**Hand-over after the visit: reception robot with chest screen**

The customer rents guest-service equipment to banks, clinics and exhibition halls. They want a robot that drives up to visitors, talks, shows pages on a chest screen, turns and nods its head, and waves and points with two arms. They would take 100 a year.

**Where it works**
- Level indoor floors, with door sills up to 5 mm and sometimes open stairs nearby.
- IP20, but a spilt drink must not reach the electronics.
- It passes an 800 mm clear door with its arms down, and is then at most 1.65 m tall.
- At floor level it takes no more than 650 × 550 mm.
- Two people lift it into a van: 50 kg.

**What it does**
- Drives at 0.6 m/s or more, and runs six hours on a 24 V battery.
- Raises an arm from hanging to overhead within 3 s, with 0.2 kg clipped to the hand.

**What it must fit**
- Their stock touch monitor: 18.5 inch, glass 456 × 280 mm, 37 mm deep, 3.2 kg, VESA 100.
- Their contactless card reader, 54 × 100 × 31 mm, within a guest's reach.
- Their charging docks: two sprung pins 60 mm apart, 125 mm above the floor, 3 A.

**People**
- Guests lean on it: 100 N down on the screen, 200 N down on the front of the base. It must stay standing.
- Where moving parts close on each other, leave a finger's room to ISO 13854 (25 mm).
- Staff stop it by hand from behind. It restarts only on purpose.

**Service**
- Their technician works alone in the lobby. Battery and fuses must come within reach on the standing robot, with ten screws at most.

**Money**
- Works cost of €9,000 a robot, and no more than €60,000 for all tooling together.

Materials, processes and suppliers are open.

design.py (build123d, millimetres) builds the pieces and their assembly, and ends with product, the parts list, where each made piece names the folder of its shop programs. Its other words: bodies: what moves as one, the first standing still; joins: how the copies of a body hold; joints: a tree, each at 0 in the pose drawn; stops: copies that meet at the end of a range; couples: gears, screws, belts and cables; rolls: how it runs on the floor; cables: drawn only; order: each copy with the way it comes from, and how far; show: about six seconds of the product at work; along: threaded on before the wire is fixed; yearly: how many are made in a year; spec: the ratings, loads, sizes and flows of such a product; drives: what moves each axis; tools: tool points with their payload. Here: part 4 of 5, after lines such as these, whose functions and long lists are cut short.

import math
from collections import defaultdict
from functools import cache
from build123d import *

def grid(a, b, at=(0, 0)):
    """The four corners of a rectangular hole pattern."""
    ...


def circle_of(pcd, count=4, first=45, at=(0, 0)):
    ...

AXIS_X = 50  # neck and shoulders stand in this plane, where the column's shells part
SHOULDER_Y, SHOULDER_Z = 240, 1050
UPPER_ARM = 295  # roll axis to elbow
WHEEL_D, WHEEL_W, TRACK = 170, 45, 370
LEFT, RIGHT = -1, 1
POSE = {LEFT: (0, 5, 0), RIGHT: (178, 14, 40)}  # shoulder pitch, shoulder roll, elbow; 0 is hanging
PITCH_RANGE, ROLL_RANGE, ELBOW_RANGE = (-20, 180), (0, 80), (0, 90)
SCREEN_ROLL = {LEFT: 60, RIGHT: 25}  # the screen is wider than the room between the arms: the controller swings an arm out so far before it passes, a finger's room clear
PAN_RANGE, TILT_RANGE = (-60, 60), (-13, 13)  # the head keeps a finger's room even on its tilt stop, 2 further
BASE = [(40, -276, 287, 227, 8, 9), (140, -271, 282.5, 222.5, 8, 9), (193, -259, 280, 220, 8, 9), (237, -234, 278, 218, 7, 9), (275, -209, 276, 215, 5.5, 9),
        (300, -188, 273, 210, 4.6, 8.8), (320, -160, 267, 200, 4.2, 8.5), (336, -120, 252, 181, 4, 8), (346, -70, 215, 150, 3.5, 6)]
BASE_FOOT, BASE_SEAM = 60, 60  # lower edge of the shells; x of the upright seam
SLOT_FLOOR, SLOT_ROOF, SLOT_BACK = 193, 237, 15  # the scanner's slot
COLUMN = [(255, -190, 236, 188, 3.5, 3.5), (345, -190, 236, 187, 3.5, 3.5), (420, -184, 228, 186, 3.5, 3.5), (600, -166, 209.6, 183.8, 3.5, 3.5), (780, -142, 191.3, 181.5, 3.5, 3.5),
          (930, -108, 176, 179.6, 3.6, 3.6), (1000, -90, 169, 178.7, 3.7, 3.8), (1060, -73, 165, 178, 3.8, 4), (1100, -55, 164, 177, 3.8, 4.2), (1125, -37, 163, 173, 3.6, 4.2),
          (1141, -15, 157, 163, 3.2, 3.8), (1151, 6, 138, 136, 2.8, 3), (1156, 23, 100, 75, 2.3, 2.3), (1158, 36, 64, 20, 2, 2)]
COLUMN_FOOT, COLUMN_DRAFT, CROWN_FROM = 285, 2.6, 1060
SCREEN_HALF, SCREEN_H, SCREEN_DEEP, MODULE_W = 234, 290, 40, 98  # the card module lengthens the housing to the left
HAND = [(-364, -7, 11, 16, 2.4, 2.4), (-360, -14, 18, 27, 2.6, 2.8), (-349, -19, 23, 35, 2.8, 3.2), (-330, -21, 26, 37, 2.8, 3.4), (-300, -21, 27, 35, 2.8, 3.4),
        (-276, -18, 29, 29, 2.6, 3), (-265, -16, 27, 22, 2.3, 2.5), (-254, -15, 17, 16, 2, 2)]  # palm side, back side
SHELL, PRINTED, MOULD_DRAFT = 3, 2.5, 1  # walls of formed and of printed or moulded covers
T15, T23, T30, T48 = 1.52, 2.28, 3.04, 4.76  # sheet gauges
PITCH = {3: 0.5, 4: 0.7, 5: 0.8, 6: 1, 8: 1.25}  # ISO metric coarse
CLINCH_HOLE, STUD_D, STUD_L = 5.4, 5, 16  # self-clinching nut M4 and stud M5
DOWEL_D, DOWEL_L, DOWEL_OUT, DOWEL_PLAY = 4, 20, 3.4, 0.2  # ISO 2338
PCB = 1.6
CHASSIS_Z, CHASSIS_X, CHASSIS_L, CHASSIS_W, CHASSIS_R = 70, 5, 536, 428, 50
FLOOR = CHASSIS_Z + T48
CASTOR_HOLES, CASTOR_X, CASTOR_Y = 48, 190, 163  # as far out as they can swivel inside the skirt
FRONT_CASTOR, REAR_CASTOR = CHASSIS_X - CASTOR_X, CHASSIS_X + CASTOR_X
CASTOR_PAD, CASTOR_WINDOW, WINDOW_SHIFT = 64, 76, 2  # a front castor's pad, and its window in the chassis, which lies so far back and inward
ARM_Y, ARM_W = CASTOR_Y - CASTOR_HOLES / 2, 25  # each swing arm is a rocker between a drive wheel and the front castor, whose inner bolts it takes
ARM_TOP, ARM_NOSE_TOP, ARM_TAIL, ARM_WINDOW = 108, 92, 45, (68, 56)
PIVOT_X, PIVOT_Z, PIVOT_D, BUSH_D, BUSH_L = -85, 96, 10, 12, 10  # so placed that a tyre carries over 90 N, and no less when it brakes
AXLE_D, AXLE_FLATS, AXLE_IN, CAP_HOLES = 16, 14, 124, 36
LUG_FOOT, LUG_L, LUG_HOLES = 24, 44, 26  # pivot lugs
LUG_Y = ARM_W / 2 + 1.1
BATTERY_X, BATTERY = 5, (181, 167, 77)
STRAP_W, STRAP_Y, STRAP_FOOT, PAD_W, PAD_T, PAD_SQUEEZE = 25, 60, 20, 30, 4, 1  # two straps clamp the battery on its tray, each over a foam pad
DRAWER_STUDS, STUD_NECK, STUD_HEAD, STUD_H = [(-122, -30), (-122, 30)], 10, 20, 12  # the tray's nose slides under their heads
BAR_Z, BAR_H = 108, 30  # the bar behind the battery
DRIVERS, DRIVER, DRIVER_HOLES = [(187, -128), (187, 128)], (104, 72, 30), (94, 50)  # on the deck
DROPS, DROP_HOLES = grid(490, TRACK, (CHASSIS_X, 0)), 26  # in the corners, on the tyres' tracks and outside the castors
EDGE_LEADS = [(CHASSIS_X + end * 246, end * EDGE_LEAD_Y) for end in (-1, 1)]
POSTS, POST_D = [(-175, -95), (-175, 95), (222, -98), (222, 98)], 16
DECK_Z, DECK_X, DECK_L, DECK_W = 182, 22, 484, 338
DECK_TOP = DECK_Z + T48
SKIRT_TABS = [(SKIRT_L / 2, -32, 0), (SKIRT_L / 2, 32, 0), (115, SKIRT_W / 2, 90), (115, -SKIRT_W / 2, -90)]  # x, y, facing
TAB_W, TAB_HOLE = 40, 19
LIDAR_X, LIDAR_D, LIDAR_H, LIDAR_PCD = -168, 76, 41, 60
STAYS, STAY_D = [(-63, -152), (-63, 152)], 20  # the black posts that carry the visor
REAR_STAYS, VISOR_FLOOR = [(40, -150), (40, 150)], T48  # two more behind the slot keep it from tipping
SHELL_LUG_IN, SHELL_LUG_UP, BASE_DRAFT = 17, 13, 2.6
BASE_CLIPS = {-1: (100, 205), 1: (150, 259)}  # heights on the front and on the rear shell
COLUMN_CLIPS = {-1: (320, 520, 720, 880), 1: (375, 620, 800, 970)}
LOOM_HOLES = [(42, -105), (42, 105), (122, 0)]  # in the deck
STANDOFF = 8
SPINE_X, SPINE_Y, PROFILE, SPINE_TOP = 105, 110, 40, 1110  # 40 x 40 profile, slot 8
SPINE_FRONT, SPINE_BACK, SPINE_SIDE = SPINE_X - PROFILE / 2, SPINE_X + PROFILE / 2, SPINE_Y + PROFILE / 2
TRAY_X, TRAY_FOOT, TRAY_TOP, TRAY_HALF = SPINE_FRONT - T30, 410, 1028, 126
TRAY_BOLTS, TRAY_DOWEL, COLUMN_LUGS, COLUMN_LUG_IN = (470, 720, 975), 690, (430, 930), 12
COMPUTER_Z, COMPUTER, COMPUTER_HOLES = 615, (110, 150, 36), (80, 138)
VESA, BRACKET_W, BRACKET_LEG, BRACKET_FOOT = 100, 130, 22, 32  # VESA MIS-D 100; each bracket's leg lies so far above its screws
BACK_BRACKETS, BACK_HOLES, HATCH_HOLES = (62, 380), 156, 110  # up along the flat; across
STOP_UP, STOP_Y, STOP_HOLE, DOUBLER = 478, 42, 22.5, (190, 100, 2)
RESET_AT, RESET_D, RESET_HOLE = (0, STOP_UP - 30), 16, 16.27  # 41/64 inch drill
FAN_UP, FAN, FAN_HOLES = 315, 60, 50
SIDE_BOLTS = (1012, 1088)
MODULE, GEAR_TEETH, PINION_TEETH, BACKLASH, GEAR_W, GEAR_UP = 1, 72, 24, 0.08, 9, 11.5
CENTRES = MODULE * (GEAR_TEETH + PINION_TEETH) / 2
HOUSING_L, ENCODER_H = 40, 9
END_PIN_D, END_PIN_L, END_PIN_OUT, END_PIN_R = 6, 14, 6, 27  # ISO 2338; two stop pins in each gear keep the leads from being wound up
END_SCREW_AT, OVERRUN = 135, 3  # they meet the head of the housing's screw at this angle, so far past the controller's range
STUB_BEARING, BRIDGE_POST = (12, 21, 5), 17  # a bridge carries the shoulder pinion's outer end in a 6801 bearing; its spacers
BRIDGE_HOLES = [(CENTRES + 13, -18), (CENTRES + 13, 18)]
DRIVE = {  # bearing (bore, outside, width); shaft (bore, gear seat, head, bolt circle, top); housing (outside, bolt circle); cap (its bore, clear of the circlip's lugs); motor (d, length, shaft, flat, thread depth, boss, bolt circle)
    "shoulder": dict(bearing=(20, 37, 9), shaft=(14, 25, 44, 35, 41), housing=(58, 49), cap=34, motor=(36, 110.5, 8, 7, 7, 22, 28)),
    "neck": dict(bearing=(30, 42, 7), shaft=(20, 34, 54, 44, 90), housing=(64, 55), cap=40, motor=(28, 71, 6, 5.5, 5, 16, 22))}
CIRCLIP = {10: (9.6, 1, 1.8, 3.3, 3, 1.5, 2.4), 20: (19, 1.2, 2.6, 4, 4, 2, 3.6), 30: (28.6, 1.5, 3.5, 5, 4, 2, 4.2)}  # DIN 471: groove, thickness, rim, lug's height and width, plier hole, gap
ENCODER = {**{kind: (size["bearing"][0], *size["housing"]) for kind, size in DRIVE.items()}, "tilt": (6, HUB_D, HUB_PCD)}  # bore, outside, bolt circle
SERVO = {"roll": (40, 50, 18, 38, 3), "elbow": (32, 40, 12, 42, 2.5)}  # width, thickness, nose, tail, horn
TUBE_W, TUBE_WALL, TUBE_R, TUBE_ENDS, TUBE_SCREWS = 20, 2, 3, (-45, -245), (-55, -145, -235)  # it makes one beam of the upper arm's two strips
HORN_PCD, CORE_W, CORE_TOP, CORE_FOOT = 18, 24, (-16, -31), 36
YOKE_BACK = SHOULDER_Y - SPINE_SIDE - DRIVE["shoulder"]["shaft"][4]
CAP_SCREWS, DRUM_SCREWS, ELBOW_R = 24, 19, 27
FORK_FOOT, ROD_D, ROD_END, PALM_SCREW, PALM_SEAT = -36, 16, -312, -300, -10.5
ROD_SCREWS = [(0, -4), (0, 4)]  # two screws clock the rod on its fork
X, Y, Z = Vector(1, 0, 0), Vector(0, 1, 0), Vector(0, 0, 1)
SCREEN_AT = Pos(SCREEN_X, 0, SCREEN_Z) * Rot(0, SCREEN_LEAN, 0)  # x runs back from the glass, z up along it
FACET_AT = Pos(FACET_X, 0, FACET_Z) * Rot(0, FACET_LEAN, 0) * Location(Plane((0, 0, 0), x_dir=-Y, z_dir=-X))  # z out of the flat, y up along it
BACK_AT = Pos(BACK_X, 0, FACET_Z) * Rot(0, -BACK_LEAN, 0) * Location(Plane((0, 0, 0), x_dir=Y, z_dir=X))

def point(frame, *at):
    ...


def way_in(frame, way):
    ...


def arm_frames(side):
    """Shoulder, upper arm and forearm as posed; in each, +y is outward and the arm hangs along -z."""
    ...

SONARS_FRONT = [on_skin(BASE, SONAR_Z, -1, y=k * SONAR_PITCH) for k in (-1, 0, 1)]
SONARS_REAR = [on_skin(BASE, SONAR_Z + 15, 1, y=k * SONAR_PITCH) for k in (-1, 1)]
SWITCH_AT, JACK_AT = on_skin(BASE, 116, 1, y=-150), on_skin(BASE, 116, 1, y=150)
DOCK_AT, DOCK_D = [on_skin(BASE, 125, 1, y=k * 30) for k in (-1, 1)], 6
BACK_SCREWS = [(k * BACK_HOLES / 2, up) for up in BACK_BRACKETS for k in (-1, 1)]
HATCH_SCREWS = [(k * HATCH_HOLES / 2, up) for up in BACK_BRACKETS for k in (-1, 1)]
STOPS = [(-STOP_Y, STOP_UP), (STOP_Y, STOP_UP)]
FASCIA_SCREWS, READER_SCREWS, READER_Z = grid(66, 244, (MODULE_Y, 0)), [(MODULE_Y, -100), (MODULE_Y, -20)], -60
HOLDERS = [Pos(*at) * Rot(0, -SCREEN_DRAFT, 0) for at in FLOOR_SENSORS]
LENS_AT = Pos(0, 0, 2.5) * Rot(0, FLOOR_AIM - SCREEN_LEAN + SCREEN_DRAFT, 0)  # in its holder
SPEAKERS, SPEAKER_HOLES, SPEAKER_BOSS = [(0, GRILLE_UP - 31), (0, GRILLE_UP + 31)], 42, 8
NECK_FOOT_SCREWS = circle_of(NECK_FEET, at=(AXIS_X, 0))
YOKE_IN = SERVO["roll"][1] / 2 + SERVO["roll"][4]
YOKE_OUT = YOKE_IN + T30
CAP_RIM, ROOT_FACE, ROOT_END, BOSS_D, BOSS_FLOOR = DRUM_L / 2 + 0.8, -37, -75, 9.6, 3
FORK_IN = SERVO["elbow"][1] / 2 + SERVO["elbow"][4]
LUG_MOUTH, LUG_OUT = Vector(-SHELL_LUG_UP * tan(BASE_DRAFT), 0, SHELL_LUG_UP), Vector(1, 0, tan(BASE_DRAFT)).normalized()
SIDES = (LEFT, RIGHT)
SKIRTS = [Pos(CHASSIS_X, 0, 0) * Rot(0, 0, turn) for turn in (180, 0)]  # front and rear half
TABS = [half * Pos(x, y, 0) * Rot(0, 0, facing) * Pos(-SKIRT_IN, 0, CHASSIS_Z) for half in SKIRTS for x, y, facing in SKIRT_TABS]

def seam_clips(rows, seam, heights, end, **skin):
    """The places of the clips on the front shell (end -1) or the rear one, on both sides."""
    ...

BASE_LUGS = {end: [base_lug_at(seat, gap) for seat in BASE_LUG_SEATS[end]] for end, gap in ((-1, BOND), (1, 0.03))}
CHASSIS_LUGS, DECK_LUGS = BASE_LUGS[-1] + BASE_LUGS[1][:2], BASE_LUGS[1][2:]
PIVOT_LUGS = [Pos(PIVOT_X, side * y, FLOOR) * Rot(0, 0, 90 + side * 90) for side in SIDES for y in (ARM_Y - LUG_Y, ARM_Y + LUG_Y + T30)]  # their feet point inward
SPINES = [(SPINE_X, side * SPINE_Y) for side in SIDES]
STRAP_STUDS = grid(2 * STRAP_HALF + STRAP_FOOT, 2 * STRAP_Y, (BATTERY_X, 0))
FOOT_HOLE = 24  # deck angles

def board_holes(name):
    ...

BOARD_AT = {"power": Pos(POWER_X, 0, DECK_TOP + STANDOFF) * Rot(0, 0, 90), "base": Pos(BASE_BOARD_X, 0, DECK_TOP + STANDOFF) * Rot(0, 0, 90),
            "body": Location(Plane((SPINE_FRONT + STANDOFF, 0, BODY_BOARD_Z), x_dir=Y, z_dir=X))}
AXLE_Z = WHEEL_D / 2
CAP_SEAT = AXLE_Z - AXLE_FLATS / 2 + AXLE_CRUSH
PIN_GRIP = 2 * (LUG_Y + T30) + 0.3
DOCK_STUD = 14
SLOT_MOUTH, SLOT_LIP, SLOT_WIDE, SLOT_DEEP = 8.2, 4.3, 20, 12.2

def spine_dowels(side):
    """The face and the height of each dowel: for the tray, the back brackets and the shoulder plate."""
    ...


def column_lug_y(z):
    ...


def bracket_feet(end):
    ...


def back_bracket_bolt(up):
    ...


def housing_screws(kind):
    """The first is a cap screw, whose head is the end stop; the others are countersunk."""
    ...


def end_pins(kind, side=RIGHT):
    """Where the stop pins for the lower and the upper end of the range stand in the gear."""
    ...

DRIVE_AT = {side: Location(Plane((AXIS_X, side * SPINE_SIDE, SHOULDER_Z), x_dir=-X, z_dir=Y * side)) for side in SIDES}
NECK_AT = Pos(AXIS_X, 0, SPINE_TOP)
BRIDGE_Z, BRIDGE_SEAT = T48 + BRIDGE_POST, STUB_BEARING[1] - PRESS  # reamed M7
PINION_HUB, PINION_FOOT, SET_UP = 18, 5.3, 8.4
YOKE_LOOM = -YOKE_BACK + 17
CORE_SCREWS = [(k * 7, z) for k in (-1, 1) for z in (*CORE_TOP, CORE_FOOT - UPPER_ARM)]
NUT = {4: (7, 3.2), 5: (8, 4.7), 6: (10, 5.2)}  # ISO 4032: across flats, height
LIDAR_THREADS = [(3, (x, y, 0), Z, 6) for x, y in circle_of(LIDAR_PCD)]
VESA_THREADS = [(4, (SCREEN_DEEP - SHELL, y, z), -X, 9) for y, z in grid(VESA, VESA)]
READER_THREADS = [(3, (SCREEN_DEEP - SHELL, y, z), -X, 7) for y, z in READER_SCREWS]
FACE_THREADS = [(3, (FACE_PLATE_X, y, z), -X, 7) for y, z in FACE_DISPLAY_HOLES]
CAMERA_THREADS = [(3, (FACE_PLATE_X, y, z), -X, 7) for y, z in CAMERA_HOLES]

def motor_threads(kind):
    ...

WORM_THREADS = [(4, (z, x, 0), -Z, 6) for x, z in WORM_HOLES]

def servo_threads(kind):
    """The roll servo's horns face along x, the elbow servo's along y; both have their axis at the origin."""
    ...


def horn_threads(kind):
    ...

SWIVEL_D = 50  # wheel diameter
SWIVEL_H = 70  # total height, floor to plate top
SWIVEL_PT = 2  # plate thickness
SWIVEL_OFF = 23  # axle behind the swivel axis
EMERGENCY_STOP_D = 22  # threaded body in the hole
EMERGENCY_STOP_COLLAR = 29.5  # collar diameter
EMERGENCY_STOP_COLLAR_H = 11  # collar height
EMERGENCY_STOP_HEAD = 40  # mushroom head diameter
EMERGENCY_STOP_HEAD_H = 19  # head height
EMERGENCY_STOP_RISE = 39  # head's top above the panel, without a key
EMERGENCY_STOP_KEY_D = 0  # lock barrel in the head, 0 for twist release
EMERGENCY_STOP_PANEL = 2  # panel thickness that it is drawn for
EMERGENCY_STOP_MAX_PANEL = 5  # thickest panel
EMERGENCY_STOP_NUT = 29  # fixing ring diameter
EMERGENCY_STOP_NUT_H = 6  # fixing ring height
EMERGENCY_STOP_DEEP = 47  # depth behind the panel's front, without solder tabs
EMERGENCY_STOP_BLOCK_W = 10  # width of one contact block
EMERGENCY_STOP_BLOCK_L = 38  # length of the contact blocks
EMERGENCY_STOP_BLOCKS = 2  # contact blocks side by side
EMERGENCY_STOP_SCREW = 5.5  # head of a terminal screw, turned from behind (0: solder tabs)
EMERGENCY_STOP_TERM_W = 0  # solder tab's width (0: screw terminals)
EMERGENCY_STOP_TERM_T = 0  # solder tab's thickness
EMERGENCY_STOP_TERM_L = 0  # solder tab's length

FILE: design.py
def make_emergency_stop_head():
    with BuildPart() as head:
        with Locations((0, 0, EMERGENCY_STOP_RISE - EMERGENCY_STOP_HEAD_H / 2)):
            Cylinder(EMERGENCY_STOP_HEAD / 2, EMERGENCY_STOP_HEAD_H)
        fillet(head.edges().group_by(Axis.Z)[-1], 0.5 * EMERGENCY_STOP_HEAD_H)
        fillet(head.edges().group_by(Axis.Z)[0], 1.5)
        with Locations((0, 0, EMERGENCY_STOP_COLLAR_H - 0.8)):
            Cylinder(0.41 * EMERGENCY_STOP_D, EMERGENCY_STOP_RISE - EMERGENCY_STOP_COLLAR_H - 2, align=(Align.CENTER, Align.CENTER, Align.MIN))
        if EMERGENCY_STOP_KEY_D:
            with Locations((0, 0, EMERGENCY_STOP_RISE - 1)):
                Cylinder(EMERGENCY_STOP_KEY_D / 2, 5, align=(Align.CENTER, Align.CENTER, Align.MIN))
            with Locations((0, 0, EMERGENCY_STOP_RISE + 4)):
                Box(2, 0.55 * EMERGENCY_STOP_KEY_D, 6, mode=Mode.SUBTRACT)  # keyway
        else:
            with BuildSketch(Plane.XY.offset(EMERGENCY_STOP_RISE)):  # arrows that show the way to turn
                for a in (0, 120, 240):
                    SlotArc(CenterArc((0, 0), 0.19 * EMERGENCY_STOP_HEAD, a, 60), 0.035 * EMERGENCY_STOP_HEAD)
                    with Locations(Location((0.19 * EMERGENCY_STOP_HEAD * math.cos(math.radians(a)), 0.19 * EMERGENCY_STOP_HEAD * math.sin(math.radians(a)), 0), (0, 0, a + 30))):
                        RegularPolygon(0.07 * EMERGENCY_STOP_HEAD, 3)
            extrude(amount=-0.7, mode=Mode.SUBTRACT)
    return head.part


def make_emergency_stop_nut():
    with BuildPart() as nut:
        with Locations((0, 0, -EMERGENCY_STOP_PANEL - EMERGENCY_STOP_NUT_H / 2)):
            Cylinder(EMERGENCY_STOP_NUT / 2, EMERGENCY_STOP_NUT_H)
            with PolarLocations(EMERGENCY_STOP_NUT / 2, 12):
                Cylinder(0.05 * EMERGENCY_STOP_NUT, EMERGENCY_STOP_NUT_H, mode=Mode.SUBTRACT)
            Cylinder(EMERGENCY_STOP_D / 2, EMERGENCY_STOP_NUT_H, mode=Mode.SUBTRACT)
    return nut.part


def make_emergency_stop_contacts():
    top = -EMERGENCY_STOP_MAX_PANEL - EMERGENCY_STOP_NUT_H - 2
    with BuildPart() as contacts:
        with Locations((0, 0, top - 3)):
            Box(EMERGENCY_STOP_COLLAR, EMERGENCY_STOP_COLLAR, 6)  # coupling on the body's end
        fillet(contacts.edges().filter_by(Axis.Z), 2)
        with Locations((0, 0, (top - 6 - EMERGENCY_STOP_DEEP) / 2)):
            with GridLocations(EMERGENCY_STOP_BLOCK_W, 0, EMERGENCY_STOP_BLOCKS, 1):
                Box(EMERGENCY_STOP_BLOCK_W - 0.3, EMERGENCY_STOP_BLOCK_L, EMERGENCY_STOP_DEEP + top - 6)
        if EMERGENCY_STOP_SCREW:
            with GridLocations(EMERGENCY_STOP_BLOCK_W, EMERGENCY_STOP_BLOCK_L, EMERGENCY_STOP_BLOCKS, 2):
                with Locations((0, 0, 8 - EMERGENCY_STOP_DEEP)):
                    Box(4.5, 12, 4.5, mode=Mode.SUBTRACT)  # the wire goes in at the block's end
            with GridLocations(EMERGENCY_STOP_BLOCK_W, EMERGENCY_STOP_BLOCK_L - 10, EMERGENCY_STOP_BLOCKS, 2):
                with Locations((0, 0, -EMERGENCY_STOP_DEEP)):
                    Cylinder(EMERGENCY_STOP_SCREW / 2 + 0.5, 6, mode=Mode.SUBTRACT)
                with Locations((0, 0, 2.2 - EMERGENCY_STOP_DEEP)):
                    Cylinder(EMERGENCY_STOP_SCREW / 2, 2.4)  # terminal screw, sunk
                with Locations((0, 0, 1 - EMERGENCY_STOP_DEEP)):
                    Box(EMERGENCY_STOP_SCREW, 1, 1.6, mode=Mode.SUBTRACT)
        else:
            with Locations((0, 0, -EMERGENCY_STOP_DEEP - EMERGENCY_STOP_TERM_L / 2)):
                with GridLocations(EMERGENCY_STOP_BLOCK_W, EMERGENCY_STOP_BLOCK_L - 1.6 * EMERGENCY_STOP_TERM_W, EMERGENCY_STOP_BLOCKS, 2):
                    Box(EMERGENCY_STOP_TERM_W, EMERGENCY_STOP_TERM_T, EMERGENCY_STOP_TERM_L)
    return contacts.part


# ---------------------------------------------------------------- the pieces' list
WHITE, BLUE, BLACK = "#f3f3ee paint", "#1238b0 paint", "black paint"
ALU, ALU_SHEET, STEEL = "aluminium 6061-T6", "aluminium 5052-H32", "mild steel S235"
pieces = {}


def made(material, finish, *names, **more):
    for name in names:
        pieces[name] = {"folder": name.lower().replace(" ", "_"), "material": material, "finish": finish, **more}


def bought(name, sold_as, finish, grams=None, threads=(), material="steel", **more):
    entry = {"bought": sold_as, "finish": finish, "material": material, **more, **({"grams": grams} if grams else {})}
    listed = [{"male": d < 0, "d": abs(d), "pitch": {**PITCH, 22: 1.5}[abs(d)], "from": list(mouth), "to": list(Vector(mouth) + way * depth)} for d, mouth, way, depth in threads]
    pieces[name] = {**entry, **({"threads": listed} if listed else {})}


made("ABS", WHITE, "Base front shell", "Base rear shell", "Visor", "Column front shell", "Column rear shell", "Hatch", "Screen housing", "Buckle")
made("ABS", BLUE, "Ear")
made("resin", WHITE, "Card fascia", "Wing collar", "Head front shell", "Head rear shell")
made("resin", BLUE, "Belly panel", "Collar panel", "Neck cover", "Face panel")
made("ABS", WHITE, "Shoulder cap", "Upper arm shell")
made("PA12", WHITE, "Forearm sleeve", "Hand")
made("PA12", BLUE, "Upper elbow cover", "Lower elbow cover", "Wrist ring", "Palm")
made("ABS", "white plastic", "Stop doubler", "Seam clip", "Drip tray")
made("PA12", "white plastic", "Shell lug", "Column lug", "Sensor holder")
made(STEEL, BLACK, "Skirt band", "Skirt tab")
made(STEEL, "zinc steel", "Deck angle", "Axle cap", "Pivot lug", "Castor pad", "Battery strap", "Upper screen bracket", "Lower screen bracket", "Upper back bracket", "Lower back bracket",
     "Shoulder bearing cap", "Neck bearing cap", "Battery bar", "Elbow fork")
made(ALU, "aluminium", "Deck plate", "Deck post", "Swing arm", "Drawer stud", "Shoulder plate", "Neck plate", "Shoulder housing", "Neck housing", "Shoulder spacer", "Neck spacer",
     "Shoulder sleeve", "Neck sleeve", "Pinion bridge", "Tilt bearing seat", "Arm core", "Forearm rod", "Tray", "Face plate")
made(ALU, BLACK, "Chassis plate", "Visor stay")
made("aluminium 6063-T6", "aluminium", "Upright", "Arm tube")
made("aluminium 7075-T6", "aluminium", "Shoulder shaft", "Neck shaft")
made(ALU_SHEET, "aluminium", "Tilt fork", "Left head cheek", "Right head cheek", "Shoulder yoke", "Battery tray")
made(ALU_SHEET, WHITE, "Visor floor")
made("steel C45", "blackened steel", "Pivot pin", "Tilt pin", "Tilt stop", "Tilt hub", "Shoulder gear", "Shoulder pinion", "Neck pinion")
made("acetal (POM)", "white plastic", "Neck gear")
made("foam", "black foam", "Battery pad")
made("brass C360", "nickel", "Dock contact", threads=[{"male": True, "d": DOCK_D, "pitch": PITCH[DOCK_D], "from": [0, 0, -2], "to": [0, 0, -DOCK_STUD]}])
made("FR4", "green", "Power board", "Base board", "Body board")

HUB_MOTOR = "brushless hub motor 24 V 150 W, 170 x 45, 5 N m rated, 12 N m peak, Hall sensors and 1024 line encoder"
bought("Hub motor stator", HUB_MOTOR, "steel", 1300)
bought("Hub motor rotor", HUB_MOTOR, "aluminium", 1100, material="aluminium")

bought("Tyre", HUB_MOTOR, "black rubber", 350, material="rubber")
for part, finish, grams, material in (("plate", "zinc steel", 86, "zinc steel"), ("fork", "zinc steel", 93, "zinc steel"), ("wheel", "grey", 33, "rubber")):
    bought(f"Castor {part}", "swivel castor, top plate 60 x 60, 50 x 20 rubber, 40 kg", finish, grams, material=material)
bought("Battery", "lithium-ion battery 24 V 20 Ah (7 x 8 cells 18650) with protection board, thermistor and RS-485 charge gauge, 181 x 167 x 77", "dark blue plastic", 3400, material="ABS")
bought("Wheel driver", "brushless servo driver 24 V, 8 A rated, 15 A peak, RS-485, with a dynamic brake that acts when its supply drops", BLACK, 230, material="aluminium")
bought("Computer", "fanless computer 24 V 12 W, quad core 1.8 GHz, with audio amplifier, Wi-Fi and headband radio", BLACK, 650, material="aluminium")
bought("Drop sensor", "infrared drop sensor 5 V 0.1 W", "black plastic", 6, material="ABS")
bought("Floor sensor", "narrow-beam time-of-flight range sensor 5 V 0.35 W, 4 m, 250 readings a second, 3.3 V serial", "black plastic", 3, material="ABS")
bought("Safety edge", "pressure-sensitive safety edge 45 x 12, switches at 2 mm, two wires with 8k2 end resistor, made to length", "black rubber", 420, material="rubber EPDM")
bought("Sonar", "ultrasonic range sensor module 5 V 0.1 W, two 16 mm transducers", "black plastic", 9, material="aluminium")
bought("Laser scanner", "laser scanner 5 V 2.5 W, 25 m, 360 degrees, 76 x 41", "black plastic", 190, LIDAR_THREADS, "PC")
bought("Main switch", "round rocker switch 20 mm, snap-in, 10 A 24 V DC", "black plastic", 8, material="PA6")
bought("Reset button", "push button 16 mm, snap-in, 1 NO, 1 A 24 V DC", "blue plastic", 6, material="PA6")
pieces["Charge socket"] = {"bought": "JACK 5.5x2.1", "finish": "black plastic"}
pieces["Socket nut"] = {"bought": "ISO4035 M8x1"}
STOP = "emergency stop button 22 mm, 40 mm head, twist release, 2 NC"
bought("Stop button body", STOP, "yellow plastic", 14, [(-22, (0, 0, -0.5), -Z, 12.5)], "PA6")
bought("Stop button head", STOP, "red plastic", 14, material="PA6")
bought("Stop button nut", STOP, "grey plastic", 4, [(22, (0, 0, -EMERGENCY_STOP_PANEL), -Z, EMERGENCY_STOP_NUT_H)], "PA6")
bought("Stop button contacts", STOP, "grey plastic", 28, material="PA6")
bought("Fan", "axial fan 60 x 60 x 15, 24 V 1.5 W, 28 m3/h", "black plastic", 45, material="PBT")
SPEAKER_PARTS = {"frame": ("zinc steel", 67, "zinc steel"), "magnet": ("black ferrite", 37, "hard ferrite"), "cone": ("black paper", 1.4, "paper"), "terminals": ("tin", 0.4, "tinned brass on fibre board")}
for part, (finish, grams, material) in SPEAKER_PARTS.items():
    bought(f"Speaker {part}", "full-range loudspeaker 52 x 52 x 32, 8 ohm, 5 W", finish, grams, material=material, **({"flexible": True} if part == "cone" else {}))
bought("Chest display", "open-frame touch monitor 18.5 inch, 12 V 18 W, VESA 100", "#1c1c1e plastic", 3200, VESA_THREADS)
bought("Card reader", "contactless identity card reader 5 V 1 W, USB", "black plastic", 110, READER_THREADS, "ABS")
bought("Face display", "LCD monitor module 10.1 inch, 12 V 5 W", "#232526 plastic", 420, FACE_THREADS)
bought("Camera", "USB camera module 2 megapixels, 5 V 1 W", "black plastic", 25, CAMERA_THREADS, "ABS")
bought("Microphone ring", "USB four-microphone array 5 V 0.5 W", "green", 15, material="FR4")
for kind, sold_as, grams in (("shoulder", "planetary gear motor 36 mm, 24 V, 60 rpm, 3 N m, encoder", (181.7, 227, 11)), ("neck", "planetary gear motor 28 mm, 24 V, 60 rpm, 0.6 N m", (85.8, 85, 5.3))):
    name, size = kind.title(), "{} x {} x {}".format(*DRIVE[kind]["bearing"])
    bought(f"{name} gearbox", sold_as, "steel", grams[0], motor_threads(kind), "steel and zinc")
    bought(f"{name} motor", sold_as, "grey zinc steel", grams[1], material="zinc steel")
    bought(f"{name} motor shaft", sold_as, "steel", grams[2], material="steel C45")
    for ring in ("inner", "outer"):
        bought(f"{name} bearing {ring} ring", f"sealed ball bearing {size}", "steel", material="bearing steel")
for kind, (bore, _, _) in ENCODER.items():
    for part, grams in zip(("case", "ring"), (14, 5) if kind == "tilt" else (25, 12)):
        bought(f"{kind.title()} encoder {part}", f"hollow-shaft absolute magnetic encoder 5 V, 14 bit, bore {bore}", "black plastic", grams, material="PA6")
WORM = "worm gear motor 24 V 10 rpm, 3.5 N m, 58 x 40, shaft 8 mm, with Hall encoder"
bought("Tilt motor", WORM, "zinc", 390, WORM_THREADS, "zinc")
bought("Tilt motor shaft", WORM, "steel", 9)
for ring in ("inner", "outer"):
    pieces[f"Tilt bearing {ring} ring"] = {"bought": "BEARING 608"}
    bought(f"Pinion bearing {ring} ring", "sealed ball bearing {} x {} x {}".format(*STUB_BEARING), "steel", material="bearing steel")
for kind, sold_as, grams in (("roll", "bus servo actuator 24 V, 5 N m rated, 10 N m peak, 20 rpm, steel gears, absolute encoder, RS-485, lead through its idler", 230),
                             ("elbow", "bus servo actuator 24 V, 2 N m rated, 4 N m peak, 30 rpm, steel gears, absolute encoder, RS-485", 110)):
    bought(f"{kind.title()} servo", sold_as, BLACK, grams, servo_threads(kind), "aluminium")
    bought(f"{kind.title()} servo horn", sold_as, "steel", 25, horn_threads(kind))
bought("Slot nut", "T-slot nut with spring ball for profile, slot 8, M6, steel", "zinc steel", 9, [(6, (0, 0, -2), -Z, SLOT_LIP + 2.5)])
bought("Standoff", "hexagon standoff M3 x 8, male-female, brass", "brass", 2, [(3, (0, 0, STANDOFF), -Z, 6), (-3, (0, 0, 0), -Z, 6)], "brass")
bought("Pivot bush", "flanged plain bush 10 x 12 x 10, flange 18, plastic", "grey plastic", 1, material="PA6")
bought("Arm socket", "keyed panel socket, 4 ways at 3 mm, 5 A, snap-in", "black plastic", 2, material="PA6")
bought("Bridge spacer", f"spacer 8 x 4.3 x {BRIDGE_POST}, aluminium", "aluminium", 1.6, material="aluminium")
bought("Chassis bush", "cable bush for a 12 mm hole, bore 9, nylon", "black plastic", 0.4, material="PA6")
bought("Deck grommet", "rubber grommet for a 30 mm hole, bore 24, 4.8 mm panel", "black rubber", 4, material="rubber", flexible=True)
pieces["Clinch nut"] = {"bought": "CLINCH M4"}
pieces["Clinch stud"] = {"bought": f"STUD M{STUD_D}x{STUD_L}"}
pieces["Dowel"] = {"bought": f"ISO2338 {DOWEL_D}x{DOWEL_L}"}
pieces["Stop pin"] = {"bought": f"ISO2338 {END_PIN_D}x{END_PIN_L}"}
pieces["Washer M6"] = {"bought": "ISO7089 M6"}
for d, (groove, thick, *_) in CIRCLIP.items():
    bought(f"Circlip {d}", f"shaft circlip DIN 471 {d} x {thick}, groove {groove} x {thick + 0.1:.1f}", "blackened spring steel", material="spring steel")
for d in (3, 4):
    pieces[f"Insert M{d}"] = {"bought": f"INSERT M{d}x{d + 2}"}
for d in NUT:
    pieces[f"Lock nut M{d}"] = {"bought": f"ISO10511 M{d}"}
pieces["Nut M6"] = {"bought": "ISO4032 M6"}

# ---------------------------------------------------------------- places, in the order of assembly
places, bodies, joins, order, joints, couples, drives, stops = defaultdict(list), {"frame": []}, [], [], [], [], [], []
# Screws in tapped metal are set with medium threadlocker, for which no join is listed
SCREWS = {"Cap screw": "ISO4762", "Button screw": "ISO7380", "Sunk screw": "ISO10642", "Set screw": "ISO4026"}
HERE = Location()


def facing(at, out):
    return Location(Plane(Vector(at), z_dir=Vector(out)))


class Bench:
    """Steps of assembly, with places and ways given in one frame. Without a name it is the robot itself; with one, a group built aside."""

    def __init__(self, name=None, frame=HERE, body="frame", steps=None):
        self.name, self.frame, self.body = name, frame, body
        self.steps = steps if steps is not None else [] if name else order

    def at(self, frame, body=None):
        return Bench(self.name, frame, body or self.body, self.steps)

    def copy(self, piece, at=HERE, body=None):
        places[piece].append(self.frame * at)
        name = f"{piece}-{len(places[piece])}"
        bodies.setdefault(body or self.body, []).append(name)
        return name

    def step(self, copies, way, travel, then=()):
        """way and travel lead out from the place; where that isn't enough, "then" is the rest of the way."""
        moves = {"path": [list(way_in(self.frame, move)) for move in (way * travel, *then)]} if then else {"from": list(way_in(self.frame, way)), "travel": travel}
        self.steps.append({"put": copies, **(moves if self.steps else {})})
        return copies

    def put(self, piece, at=HERE, way=Z, travel=60, body=None, then=()):
        return self.step([self.copy(piece, at, body)], way, travel, then)[0]

    def each(self, piece, spots, way=Z, travel=60):
        return self.step([self.copy(piece, at) for at in spots], way, travel)

    def screws(self, kind, d, length, heads, out, body=None, then=()):
        piece = f"{kind} M{d}x{length}"
        pieces[piece] = {"bought": f"{SCREWS[kind]} M{d}x{length}"}
        return self.step([self.copy(piece, facing(head, out), body) for head in heads], out, length + 1, then)

    def lock_nuts(self, d, seats, out, travel=11):
        self.each(f"Lock nut M{d}", [facing(seat, out) for seat in seats], out, travel)

    def clinch_nuts(self, seats, out, host):
        for nut in self.each("Clinch nut", [facing(seat, out) for seat in seats], out, 5):
            joins.append([nut, host, "press"])  # the sheet flows into an undercut of the shank, which isn't drawn

    def inserts(self, d, mouths, out, host):
        for insert in self.each(f"Insert M{d}", [facing(mouth, out) for mouth in mouths], out, d + 3):
            nylon = pieces[host.rsplit("-", 1)[0]]["material"] == "PA12"
            joins.append([insert, host, "press" if nylon else "glue"])  # with a hot tip, or in epoxy; the knurl isn't drawn

    def bond(self, piece, host, at=HERE, way=Z, travel=20):
        joins.append([copy := self.put(piece, at, way, travel), host, "glue"])
        return copy

    def take(self, group, way, travel, then=()):
        self.steps.append({"group": group.name, "steps": group.steps})
        self.step([f"@{group.name}"], way, travel, then)


def hinge(name, on, moves, frame, axis, span=None, at=(0, 0, 0), **more):
    joints.append({"name": name, "type": "hinge", "on": on, "moves": moves, "at": list(point(frame, *at)), "axis": list(way_in(frame, axis)), **({"range": list(span)} if span else {}), **more})


def drive(joint, fixed, moving, rated, peak, speed, **more):
    drives.append({"joint": joint, "by": [fixed, moving], "rated": rated, "peak": peak, "speed": speed, **more})


def lift(spots, z):
    return [(x, y, z) for x, y in spots]


def across(x, spots):
    return [(x, y, z) for y, z in spots]


robot, SIDE_NAME, rolling = Bench(), {LEFT: "left", RIGHT: "right"}, []

# 1. Chassis, rear castors, and the swing arms with drive wheels and front castors
def fit_castor(bench):
    """The bench's origin is the middle of the castor's plate."""
    n = len(places["Castor plate"]) + 1
    castor, swivel, roller = bench.at(bench.frame * Rot(0, 0, 180)), f"castor {n} swivel", f"castor {n} wheel"
    _, _, wheel = castor.step([castor.copy("Castor plate"), castor.copy("Castor fork", body=swivel), castor.copy("Castor wheel", body=roller)], -Z, 20)
    hinge(swivel, bench.body, swivel, castor.frame, Z)
    hinge(roller, swivel, roller, castor.frame, Y, at=(-SWIVEL_OFF, 0, SWIVEL_D / 2 - SWIVEL_H))
    rolling.append([roller, wheel])


def bolt_castor(bench, spots):
    bench.screws("Button screw", 6, 16, lift(spots, -SWIVEL_PT), -Z)
    bench.lock_nuts(6, lift(spots, T48), Z)


def swing_to_chassis(x):
    """The angle through which a swing arm turns until its underside meets the chassis at x."""
    return math.degrees(math.asin((CAP_SEAT - FLOOR) / (x - PIVOT_X)))


chassis = robot.put("Chassis plate")
for x, y in EDGE_LEADS:
    robot.bond("Chassis bush", chassis, Pos(x, y, FLOOR), Z, 12)
for side in SIDES:
    castor = robot.at(Pos(REAR_CASTOR, side * CASTOR_Y, CHASSIS_Z))
    fit_castor(castor)
    bolt_castor(castor, grid(CASTOR_HOLES, CASTOR_HOLES))
for at in PIVOT_LUGS:
    robot.at(at).put("Pivot lug")
    robot.at(at).screws("Button screw", 5, 8, [(k * LUG_HOLES / 2, LUG_FOOT - 6, T30) for k in (-1, 1)], Z)
SWING_RANGE = swing_to_chassis(FRONT_CASTOR + WINDOW_SHIFT + CASTOR_WINDOW / 2), swing_to_chassis(ARM_TAIL)  # all six wheels stay down over a 5 mm sill
for side in SIDES:
    swing, wheel = f"{SIDE_NAME[side]} swing arm", f"{SIDE_NAME[side]} wheel"
    unit, axle = Bench(swing, Pos(0, side * ARM_Y, 0), swing), Pos(0, side * (TRACK / 2 - ARM_Y), AXLE_Z) * Rot(0, 0, 90 - side * 90)
    arm = unit.put("Swing arm")
    for k in (-1, 1):
        joins.append([unit.put("Pivot bush", facing((PIVOT_X, k * ARM_W / 2, PIVOT_Z), Y * k), Y * k, 12), arm, "press"])
    robot.take(unit, Z, 60)
    fixed, pin = robot.at(unit.frame), facing((PIVOT_X, -side * (LUG_Y + T30), PIVOT_Z), Y * side)
    pivot = fixed.put("Pivot pin", pin, Y * -side, 40)
    joins.append([fixed.put("Circlip 10", pin * Pos(0, 0, PIN_GRIP), Y * side, 6), pivot, "snap"])
    hinge(swing, "frame", swing, unit.frame, Y, SWING_RANGE, (PIVOT_X, 0, PIVOT_Z), holds_by="load")  # the floor moves it, and when level holds it at 0
    stops += [{"joint": swing, "at": end, "between": [arm, chassis]} for end in SWING_RANGE]
    under = robot.at(unit.frame, swing)
    stator, rotor, tyre = under.step([under.copy("Hub motor stator", axle), under.copy("Hub motor rotor", axle, wheel), under.copy("Tyre", axle, wheel)], -Z, 110)
    under.put("Axle cap", Pos(0, 0, AXLE_Z - AXLE_FLATS / 2 - T48), -Z, 20)
    under.screws("Cap screw", 6, 20, [(k * CAP_HOLES / 2, 0, AXLE_Z - AXLE_FLATS / 2 - T48) for k in (-1, 1)], -Z)
    hinge(wheel, swing, wheel, unit.frame, -Y, at=(0, side * (TRACK / 2 - ARM_Y), AXLE_Z))
    drive(wheel, stator, rotor, 5, 12, 475)
    rolling.append([wheel, tyre])
    castor = Bench(f"{SIDE_NAME[side]} front castor", Pos(FRONT_CASTOR, side * CASTOR_Y, CHASSIS_Z), swing)
    inner, outer = ([(k * CASTOR_HOLES / 2, out * CASTOR_HOLES / 2) for k in (-1, 1)] for out in (-side, side))
    castor.put("Castor pad")
    fit_castor(castor)
    bolt_castor(castor, outer)
    robot.take(castor, -Z, 30)
    robot.at(castor.frame, swing).screws("Cap screw", 6, 20, lift(inner, -SWIVEL_PT), -Z)


# 2. The battery tray's studs, drop sensors, skirt, the shells' lugs, and the deck with scanner, boards and drivers
def fit_lug(bench, at, screwed):
    lug = Bench(f"shell lug {len(places['Shell lug']) + 1}", at)
    host = lug.put("Shell lug")
    lug.inserts(4, [(-SHELL_LUG_IN, 0, 0)], -Z, host)
    if screwed:
        lug.inserts(4, [LUG_MOUTH], LUG_OUT, host)
    bench.take(lug, Z, 30)
    bench.screws("Cap screw", 4, 10, [point(at, -SHELL_LUG_IN, 0, -T48)], -Z)
    return host


robot.each("Drawer stud", [Pos(x, y, FLOOR) for x, y in DRAWER_STUDS])
robot.screws("Cap screw", 5, 10, lift(DRAWER_STUDS, CHASSIS_Z), -Z)
robot.each("Drop sensor", [Pos(x, y, CHASSIS_Z) for x, y in DROPS], -Z, 20)
robot.screws("Cap screw", 3, 6, [(x, y + k * DROP_HOLES / 2, CHASSIS_Z - 2) for x, y in DROPS for k in (-1, 1)], -Z)
skirt = Bench("skirt")
bands = [skirt.at(half).put("Skirt band", way=X, travel=20) for half in SKIRTS]
joins += [[*bands, "weld"], *([tab, bands[n // len(SKIRT_TABS)], "weld"] for n, tab in enumerate(skirt.each("Skirt tab", TABS)))]
for half, band in zip(SKIRTS, bands):
    skirt.at(half).bond("Safety edge", band, way=X, travel=300)
robot.take(skirt, -Z, 70)
robot.screws("Cap screw", 5, 8, [point(at, -TAB_HOLE, 0, -T30) for at in TABS], -Z)
front_lugs = [fit_lug(robot, at, False) for at in BASE_LUGS[-1]]
for at in CHASSIS_LUGS[len(front_lugs):]:
    fit_lug(robot, at, True)
robot.each("Deck post", [Pos(x, y, FLOOR) for x, y in POSTS])
robot.screws("Cap screw", 6, 16, lift(POSTS, CHASSIS_Z), -Z)
deck = Bench("deck")
deck.put("Deck plate")
deck.each("Deck grommet", [Pos(x, y, DECK_TOP) for x, y in LOOM_HOLES], Z, 12)
deck.put("Laser scanner", Pos(LIDAR_X, 0, DECK_TOP))
deck.screws("Cap screw", 3, 10, lift(circle_of(LIDAR_PCD, at=(LIDAR_X, 0)), DECK_Z), -Z)
deck.each("Visor stay", [Pos(x, y, DECK_TOP) for x, y in STAYS + REAR_STAYS])
deck.screws("Button screw", 5, 16, lift(STAYS + REAR_STAYS, DECK_Z), -Z)
for at in DECK_LUGS:
    fit_lug(deck, at, True)


def fit_board(bench, name):
    board = bench.at(BOARD_AT[name])
    board.each("Standoff", [Pos(x, y, -STANDOFF) for x, y in board_holes(name)], Z, 8)
    board.put(f"{name.title()} board", travel=30)
    board.screws("Cap screw", 3, 6, lift(board_holes(name), PCB), Z)


fit_board(deck, "power")
fit_board(deck, "base")
robot.take(deck, Z, 60)
robot.screws("Sunk screw", 6, 16, lift(POSTS, DECK_TOP), Z)
robot.each("Wheel driver", [Pos(x, y, DECK_TOP) for x, y in DRIVERS])
robot.screws("Cap screw", 4, 8, lift([at for driver in DRIVERS for at in grid(*DRIVER_HOLES, driver)], DECK_TOP + 2), Z)


def base_shell(name, end, sonars):
    shell = Bench(name.lower())
    host = shell.put(name)
    if end > 0:
        shell.bond("Drip tray", host, way=-Z, travel=230)
    for at in seam_clips(BASE, BASE_SEAM, BASE_CLIPS, end):
        shell.at(at).bond("Seam clip", host, way=-Z)
    for seat in sonars:
        shell.at(Location(seat)).bond("Sonar", host, way=-Z)
    return shell, host


# 3. Spine, with the nuts set in its slots first; dowels give the height of all that it carries
for side in SIDES:
    spine = Bench(f"{SIDE_NAME[side]} upright", Pos(SPINE_X, side * SPINE_Y, 0))
    upright = spine.put("Upright", Pos(0, 0, FLOOR))
    for out, heights in ((-X, TRAY_BOLTS), (X, [BAR_Z, *map(back_bracket_bolt, BACK_BRACKETS)]), (Y * side, (DECK_TOP + 28, *SIDE_BOLTS))):
        for z in heights:
            spine.put("Slot nut", Location(Plane(out * PROFILE / 2 + Z * z, x_dir=Z.cross(out), z_dir=out)), Z, SPINE_TOP + 15 - z)
    for out, z in spine_dowels(side):
        joins.append([spine.put("Dowel", facing(out * (PROFILE / 2 + DOWEL_OUT - DOWEL_L) + Z * z, out), out, DOWEL_L), upright, "press"])
    robot.take(spine, Z, 130)
    robot.screws("Cap screw", 8, 25, [(SPINE_X, side * SPINE_Y, CHASSIS_Z)], -Z)
    angle = robot.at(Pos(SPINE_X, side * SPINE_SIDE, DECK_TOP) * Rot(0, 0, 90 - side * 90))
    angle.put("Deck angle")
    angle.screws("Cap screw", 6, 16, [(0, FOOT_HOLE, T30)], Z)
    angle.lock_nuts(6, [(0, FOOT_HOLE, -T48)], -Z)
    angle.screws("Cap screw", 6, 12, [(0, T30, 28)], Y)
tray = Bench("tray")
tray.clinch_nuts(across(TRAY_X, grid(*COMPUTER_HOLES, (0, COMPUTER_Z))), -X, tray.put("Tray"))
tray.put("Computer", Location(Plane((SPINE_FRONT, 0, COMPUTER_Z), x_dir=Z, z_dir=X)), X)
tray.screws("Cap screw", 4, 8, across(SPINE_FRONT + 2, grid(*COMPUTER_HOLES, (0, COMPUTER_Z))), X)
fit_board(tray, "body")
column_lugs = []
for at in (Pos(AXIS_X, side * column_lug_y(z), z) * Rot(90 - side * 90 + side * 0.7, 0, 0) for side in SIDES for z in COLUMN_LUGS):
    lug = Bench(f"column lug {len(column_lugs) + 1}", at)
    column_lugs.append(lug.put("Column lug"))
    lug.inserts(4, [(TRAY_X - AXIS_X, -COLUMN_LUG_IN, 0)], X, column_lugs[-1])
    tray.take(lug, -X, 20)
    tray.screws("Cap screw", 4, 10, [point(at, SPINE_FRONT - AXIS_X, -COLUMN_LUG_IN, 0)], X)
robot.take(tray, -X, 60)
robot.screws("Cap screw", 6, 12, [(TRAY_X, side * SPINE_Y, z) for side in SIDES for z in TRAY_BOLTS], -X)


# 4. Neck and shoulder drives
RATIO = GEAR_TEETH / PINION_TEETH


def build_drive(kind, name, frame, body, turn=0, side=RIGHT):
    """A hollow shaft in two bearings, turned by a gear motor through a spur stage, with an absolute encoder on its inner end."""
    size, title, pinion_body = DRIVE[kind], kind.title(), f"{name} pinion"
    (journal, _, width), (_, _, shaft_d, flat, deep, _, motor_pcd) = size["bearing"], size["motor"]
    unit, motor_at = Bench(f"{name} drive", frame), Pos(CENTRES, 0, 0)
    unit.put(f"{title} plate")
    unit.put(f"{title} housing", way=-Z, travel=10)
    proud, *flush = lift(housing_screws(kind), T48)
    unit.screws("Sunk screw", 4, 12, flush, Z)
    end_screw = unit.screws("Cap screw", 4, 12, [proud], Z)[0]
    spin = motor_at * Rot(0, 0, 180 / PINION_TEETH - RATIO * turn)
    motor, _, motor_shaft = unit.step([unit.copy(f"{title} gearbox", motor_at), unit.copy(f"{title} motor", motor_at), unit.copy(f"{title} motor shaft", spin, pinion_body)], -Z, 25)
    unit.screws("Sunk screw", 3, deep + 3, lift(circle_of(motor_pcd, at=(CENTRES, 0)), T48), Z)
    pinion = unit.put(f"{title} pinion", spin, Z, 20, pinion_body)
    unit.at(frame * spin).screws("Set screw", 3, 6, [(flat - shaft_d / 2 + 6, 0, SET_UP)], X, pinion_body)
    output = Bench(f"{name} shaft", frame * Rot(0, 0, turn), body)
    shaft = output.put(f"{title} shaft")
    pinned = Bench(f"{name} gear", output.frame, body)
    gear = pinned.put(f"{title} gear")
    pins = pinned.each("Stop pin", [Pos(x, y, GEAR_UP - END_PIN_OUT) for x, y in end_pins(kind, side)], -Z, END_PIN_L)
    joins.extend([pin, gear, "press"] for pin in pins)
    output.take(pinned, -Z, 80)
    output.screws("Sunk screw", 4, 16, lift(circle_of(size["shaft"][3], first=0), GEAR_UP), -Z)
    unit.take(output, Z, 80)
    for z in (-1 - width, -HOUSING_L):
        inner, _ = unit.step([unit.copy(f"{title} bearing inner ring", Pos(0, 0, z), body), unit.copy(f"{title} bearing outer ring", Pos(0, 0, z))], -Z, 60)
        joins.append([inner, shaft, "press"])
        if z > -HOUSING_L:
            unit.put(f"{title} spacer", way=-Z, body=body)
            unit.put(f"{title} sleeve", way=-Z)
    joins.append([unit.put(f"Circlip {journal}", Pos(0, 0, -HOUSING_L - CIRCLIP[journal][1]), -Z, 15, body), shaft, "snap"])
    unit.put(f"{title} bearing cap", way=-Z, travel=20)
    on_cap = Pos(0, 0, -HOUSING_L - T23)
    _, ring = unit.step([unit.copy(f"{title} encoder case", on_cap), unit.copy(f"{title} encoder ring", on_cap, body)], -Z, 15)
    joins.append([ring, shaft, "glue"])
    unit.screws("Cap screw", 3, 16, lift(circle_of(size["housing"][1]), -HOUSING_L - T23 - ENCODER_H), -Z)
    hinge(pinion_body, "frame", pinion_body, frame * motor_at, Z)
    return unit, gear, pinion, motor, motor_shaft, [[pin, end_screw] for pin in pins]


def end_stops(joint, span, pairs, posed=0, overrun=OVERRUN):
    return [{"joint": joint, "at": end + way * overrun - posed, "between": pair} for end, way, pair in zip(span, (-1, 1), pairs)]


for side in SIDES:
    name = f"{SIDE_NAME[side]} shoulder"
    pitch, shoulder = POSE[side][0], arm_frames(side)[0]
    unit, gear, pinion, motor, motor_shaft, ends = build_drive("shoulder", name, DRIVE_AT[side], name, side * pitch, side)
    bridge = Bench(f"{name} bridge", unit.frame)
    host = bridge.put("Pinion bridge")
    stub_at = Pos(CENTRES, 0, BRIDGE_Z)
    outer, inner = bridge.step([bridge.copy("Pinion bearing outer ring", stub_at), bridge.copy("Pinion bearing inner ring", stub_at, f"{name} pinion")], Z, 10)
    joins += [[outer, host, "press"], [inner, pinion, "glue"]]
    unit.each("Bridge spacer", [Pos(x, y, T48) for x, y in BRIDGE_HOLES], Z, 20)
    unit.take(bridge, Z, 25)
    unit.screws("Button screw", 4, 30, lift(BRIDGE_HOLES, BRIDGE_Z + T48), Z)
    yoke = unit.at(shoulder, name)
    wired, _ = yoke.each("Shoulder yoke", [Rot(0, turn, 0) for turn in (0, 180)], Y, 20)
    yoke.screws("Button screw", 4, 10, [(x, T30 - YOKE_BACK, z) for x, z in circle_of(DRIVE["shoulder"]["shaft"][3])], Y)
    joins.append([yoke.put("Arm socket", Location(Plane((YOKE_IN, YOKE_LOOM, 0), x_dir=Y, z_dir=X)), -X, 10), wired, "snap"])
    robot.take(unit, Y * side, 130)
    robot.screws("Button screw", 6, 14, [(SPINE_X, side * (SPINE_SIDE + T48), z) for z in SIDE_BOLTS], Y * side)
    hinge(f"{name} pitch", "frame", name, Pos(AXIS_X, side * SPINE_SIDE, SHOULDER_Z), Y, [a - pitch for a in PITCH_RANGE],
          after={f"{name} roll": SCREEN_ROLL[side] - POSE[side][1]})
    stops += end_stops(f"{name} pitch", PITCH_RANGE, ends, pitch)
    couples.append({"follows": f"{name} pinion", "drive": f"{name} pitch", "ratio": -side * RATIO, "between": [pinion, gear]})
    drive(f"{name} pitch", motor, motor_shaft, 8, 16, 90)
unit, gear, pinion, motor, motor_shaft, ends = build_drive("neck", "neck", NECK_AT, "neck")
robot.take(unit, Z, 90)
robot.screws("Button screw", 8, 25, lift(SPINES, SPINE_TOP + T48), Z)
hinge("head pan", "frame", "neck", NECK_AT, Z, PAN_RANGE)
stops += end_stops("head pan", PAN_RANGE, ends)
couples.append({"follows": "neck pinion", "drive": "head pan", "ratio": -RATIO, "between": [pinion, gear]})
drive("head pan", motor, motor_shaft, 1, 2, 90)  # rated by the 30 N that the motor's shaft bears
robot.put("Neck cover", travel=100)
robot.screws("Cap screw", 4, 10, lift(NECK_FOOT_SCREWS, SPINE_TOP + T48 + 4), Z)
for up, name in zip(BACK_BRACKETS, ("Lower back bracket", "Upper back bracket")):
    bracket = Bench(name.lower())
    bracket.at(BACK_AT).clinch_nuts(lift([at for at in BACK_SCREWS + HATCH_SCREWS if at[1] == up], -SHELL - T23), -Z, bracket.put(name))
    robot.take(bracket, X, 60)
    robot.screws("Button screw", 6, 12, [(SPINE_BACK + T23, side * SPINE_Y, back_bracket_bolt(up)) for side in SIDES], X)

# 5. Arms
tools = []
for side in SIDES:
    (shoulder, upper, fore), (_, roll, elbow) = arm_frames(side), POSE[side]
    yoke_body, upper_link, fore_link = (f"{SIDE_NAME[side]} {link}" for link in ("shoulder", "upper arm", "forearm"))
    limb, elbow_at, half = Bench(f"{SIDE_NAME[side]} arm", upper, upper_link), Pos(0, 0, -UPPER_ARM), SERVO["roll"][0] / 2
    roll_case, roll_horn = limb.step([limb.copy("Roll servo"), limb.at(shoulder).copy("Roll servo horn", body=yoke_body)], Z, 0)
    for k in (-1, 1):
        limb.put("Arm core", Pos(0, k * (half + T23 / 2), 0), Y * k, 20)
        limb.screws("Button screw", 3, 8, [(x, k * (half + T23), z) for x, z in CORE_SCREWS if z in CORE_TOP], Y * k)
    limb.put("Arm tube", way=X, travel=30)
    for k in (-1, 1):
        limb.screws("Button screw", 3, 6, [(0, k * (half + T23), z) for z in TUBE_SCREWS], Y * k)
    elbow_case, elbow_horn = limb.step([limb.copy("Elbow servo", elbow_at), limb.at(fore).copy("Elbow servo horn", body=fore_link)], -Z, 30)
    for k in (-1, 1):
        limb.screws("Button screw", 3, 8, [(x, k * (half + T23), z) for x, z in CORE_SCREWS if z not in CORE_TOP], Y * k)
        limb.put("Upper arm shell", Rot(0, 0, 90 - k * 90), Y * k, 50)
        limb.screws("Cap screw", 3, 8, [(j * DRUM_SCREWS, k * (half + BOSS_FLOOR), 0) for j in (-1, 1)], Y * k, then=[Y * k * 30])
    limb.put("Upper elbow cover", way=-Z, travel=90)
    limb.screws("Cap screw", 3, 10, [(0, 0, -UPPER_ARM - SERVO["elbow"][2] - 5)], -Z)
    core = Bench(f"{fore_link} core", fore, fore_link)
    core.put("Elbow fork")
    core.put("Forearm rod", way=-Z, travel=20)
    core.screws("Cap screw", 4, 16, lift(ROD_SCREWS, FORK_FOOT), Z)
    forearm = limb.at(fore, fore_link)
    forearm.take(core, -Z, 60)
    for k in (-1, 1):
        forearm.screws("Button screw", 3, 8, [(x, k * (FORK_IN + T30), z) for x, z in circle_of(HORN_PCD)], Y * k)
    covers = Bench(f"{fore_link} covers", fore, fore_link)
    sleeve = covers.put("Forearm sleeve")
    covers.bond("Lower elbow cover", sleeve, travel=50)
    covers.bond("Wrist ring", sleeve, way=-Z)
    forearm.take(covers, -Z, 350)
    hand = forearm.put("Hand", way=-Z, travel=70)
    forearm.put("Palm", way=-Y, travel=30)
    forearm.screws("Cap screw", 4, 16, [(0, PALM_SEAT - 4, PALM_SCREW)], -Y)
    yoke = robot.at(shoulder, yoke_body)
    yoke.take(limb, Y, 90)
    for k in (-1, 1):
        yoke.screws("Button screw", 3, 8, [(k * YOKE_OUT, y, z) for y, z in circle_of(HORN_PCD)], X * k)
    hinge(f"{yoke_body} roll", yoke_body, upper_link, shoulder, X, [a - roll for a in ROLL_RANGE])
    hinge(f"{SIDE_NAME[side]} elbow", upper_link, fore_link, fore, Y * side, [a - elbow for a in ELBOW_RANGE])
    drive(f"{yoke_body} roll", roll_case, roll_horn, 5, 10, 90)
    drive(f"{SIDE_NAME[side]} elbow", elbow_case, elbow_horn, 2, 4, 90)
    tools.append({"on": hand, "at": list(point(fore, 0, 0, HAND[2][0])), "payload_kg": 0.2})
    for k in (-1, 1):
        yoke.put("Shoulder cap", Rot(0, 90 - k * 90, 0), X * k, 70)
        yoke.screws("Cap screw", 3, 6, [(k * (YOKE_OUT + BOSS_FLOOR), 0, j * CAP_SCREWS) for j in (-1, 1)], X * k, then=[X * k * 30])

# 6. The column's front, the base's front, the visor and the chest screen
front = Bench("column front")
host = front.put("Column front shell")
for at in seam_clips(COLUMN, AXIS_X, COLUMN_CLIPS, -1, mid=AXIS_X, draft=COLUMN_DRAFT):
    front.at(at).bond("Seam clip", host, way=-Z)
joins += [[host, lug, "glue"] for lug in column_lugs]
front.bond("Collar panel", host, way=Vector(-1, 0, 1).normalized())
belly = front.at(FACET_AT)
panel = belly.bond("Belly panel", host)
belly.bond("Buckle", panel)
SPEAKER_SEAT = -SPEAKER_BOSS - 0.8
speaker_screws = [at for middle in SPEAKERS for at in grid(SPEAKER_HOLES, SPEAKER_HOLES, middle)]
belly.inserts(3, lift(speaker_screws, -SPEAKER_BOSS), -Z, panel)
for x, y in SPEAKERS:
    belly.step([belly.copy(f"Speaker {part}", Pos(x, y, SPEAKER_SEAT)) for part in SPEAKER_PARTS], -Z, 30)
belly.screws("Cap screw", 3, 6, lift(speaker_screws, SPEAKER_SEAT), -Z)

robot.take(front, -X, 330)
shell, host = base_shell("Base front shell", -1, SONARS_FRONT)
robot.take(shell, Z, SLOT_ROOF - SLOT_FLOOR + SHELL + 0.7, then=[X * -360])  # over the stays, under the column
joins += [[host, lug, "glue"] for lug in front_lugs]
visor = Bench("visor")
visor.bond("Visor", visor.put("Visor floor"))
robot.take(visor, -X, 330)
robot.screws("Button screw", 5, 16, lift(STAYS + REAR_STAYS, SLOT_ROOF + VISOR_FLOOR), Z)
screen = Bench("screen", SCREEN_AT)
housing = screen.put("Screen housing")
for n, at in enumerate(HOLDERS, 1):
    eye = Bench(f"floor sensor {n}", SCREEN_AT * at)
    holder = eye.put("Sensor holder")
    eye.at(eye.frame * LENS_AT).bond("Floor sensor", holder, travel=12)
    screen.at(eye.frame).take(eye, Z, 10)
    joins.append([holder, housing, "glue"])
screen.put("Card reader", way=-X)
screen.screws("Button screw", 3, 8, across(SCREEN_DEEP, READER_SCREWS), X)
fascia = Bench("card fascia", SCREEN_AT)
fascia.inserts(3, across(SCREEN_DEEP - SHELL, FASCIA_SCREWS), X, fascia.put("Card fascia"))
screen.take(fascia, -X, 50)
screen.screws("Button screw", 3, 8, across(SCREEN_DEEP, FASCIA_SCREWS), X)
screen.put("Chest display", way=-X, travel=50)
for end, name in ((-1, "Lower screen bracket"), (1, "Upper screen bracket")):
    bracket = Bench(name.lower())
    host = bracket.put(name)
    joins += [[stud, host, "press"] for stud in bracket.each("Clinch stud", [facing(at, X) for at in across(TRAY_X - T23, bracket_feet(end))], -X, STUD_L + 1)]
    screen.take(bracket, X, 20)
    screen.screws("Cap screw", 4, 10, [(SCREEN_DEEP + T23, side * VESA / 2, end * VESA / 2) for side in SIDES], X)
robot.take(screen, -X, 260)  # it hangs on its four studs while the nuts go on
robot.lock_nuts(STUD_D, across(SPINE_FRONT, bracket_feet(-1) + bracket_feet(1)), X, 150)

# 7. The back
rear = Bench("column rear", BACK_AT)
host, PANEL = rear.put("Column rear shell", BACK_AT.inverse()), SHELL + DOUBLER[2]
rear.bond("Stop doubler", host, Pos(0, 0, -PANEL), -Z)
joins.append([rear.put("Reset button", Pos(*RESET_AT), travel=30), host, "snap"])
for at in seam_clips(COLUMN, AXIS_X, COLUMN_CLIPS, 1, mid=AXIS_X, draft=COLUMN_DRAFT):
    rear.at(at).bond("Seam clip", host, way=-Z)
rear.bond("Wing collar", host, BACK_AT.inverse(), Y, 40)
for x, y in STOPS:
    rear.step([rear.copy("Stop button body", Pos(x, y, 0)), rear.copy("Stop button head", Pos(x, y, 0))], Z, 20)
    rear.put("Stop button nut", Pos(x, y, EMERGENCY_STOP_PANEL - PANEL), -Z, 16)
    rear.put("Stop button contacts", Pos(x, y, 0), -Z, 10)
robot.take(rear, X, 250)
back = robot.at(BACK_AT)
back.screws("Button screw", 4, 8, lift(BACK_SCREWS, 0), Z)
hatch = Bench("hatch", BACK_AT)
hatch.put("Hatch")
hatch.put("Fan", Pos(0, FAN_UP, -15), -Z, 20)
hatch.screws("Button screw", 4, 25, lift(grid(FAN_HOLES, FAN_HOLES, (0, FAN_UP)), SHELL), Z)
hatch.lock_nuts(4, lift(grid(FAN_HOLES, FAN_HOLES, (0, FAN_UP)), -15), -Z)
back.take(hatch, Z, 40)
back.screws("Button screw", 4, 12, lift(HATCH_SCREWS, SHELL), Z)
drawer = Bench("battery drawer", Pos(0, 0, FLOOR))
host = drawer.put("Battery tray")
joins += [[stud, host, "press"] for stud in drawer.each("Clinch stud", [Pos(x, y, 0) for x, y in STRAP_STUDS], -Z, STUD_L + 1)]
for side in SIDES:
    drawer.bond("Battery pad", host, Pos(BATTERY_X, side * STRAP_Y, T23))
drawer.put("Battery", Pos(BATTERY_X, 0, T23 + PAD_T - PAD_SQUEEZE), travel=30)
drawer.each("Battery strap", [Pos(BATTERY_X, side * STRAP_Y, T23) for side in SIDES], Z, 90)
drawer.lock_nuts(STUD_D, lift(STRAP_STUDS, T23 + T15), Z, 15)
robot.take(drawer, X, 35, then=[Z, X * 400])  # clear of its studs, it is carried by the handle
robot.put("Battery bar", way=X, travel=40, then=[Y * 400])
robot.screws("Button screw", 6, 10, [(SPINE_BACK + T15, side * SPINE_Y, BAR_Z) for side in SIDES], X)
shell, host = base_shell("Base rear shell", 1, SONARS_REAR)
joins.append([shell.at(Location(SWITCH_AT)).put("Main switch", travel=30), host, "snap"])
shell.at(Location(JACK_AT)).put("Charge socket", travel=20)
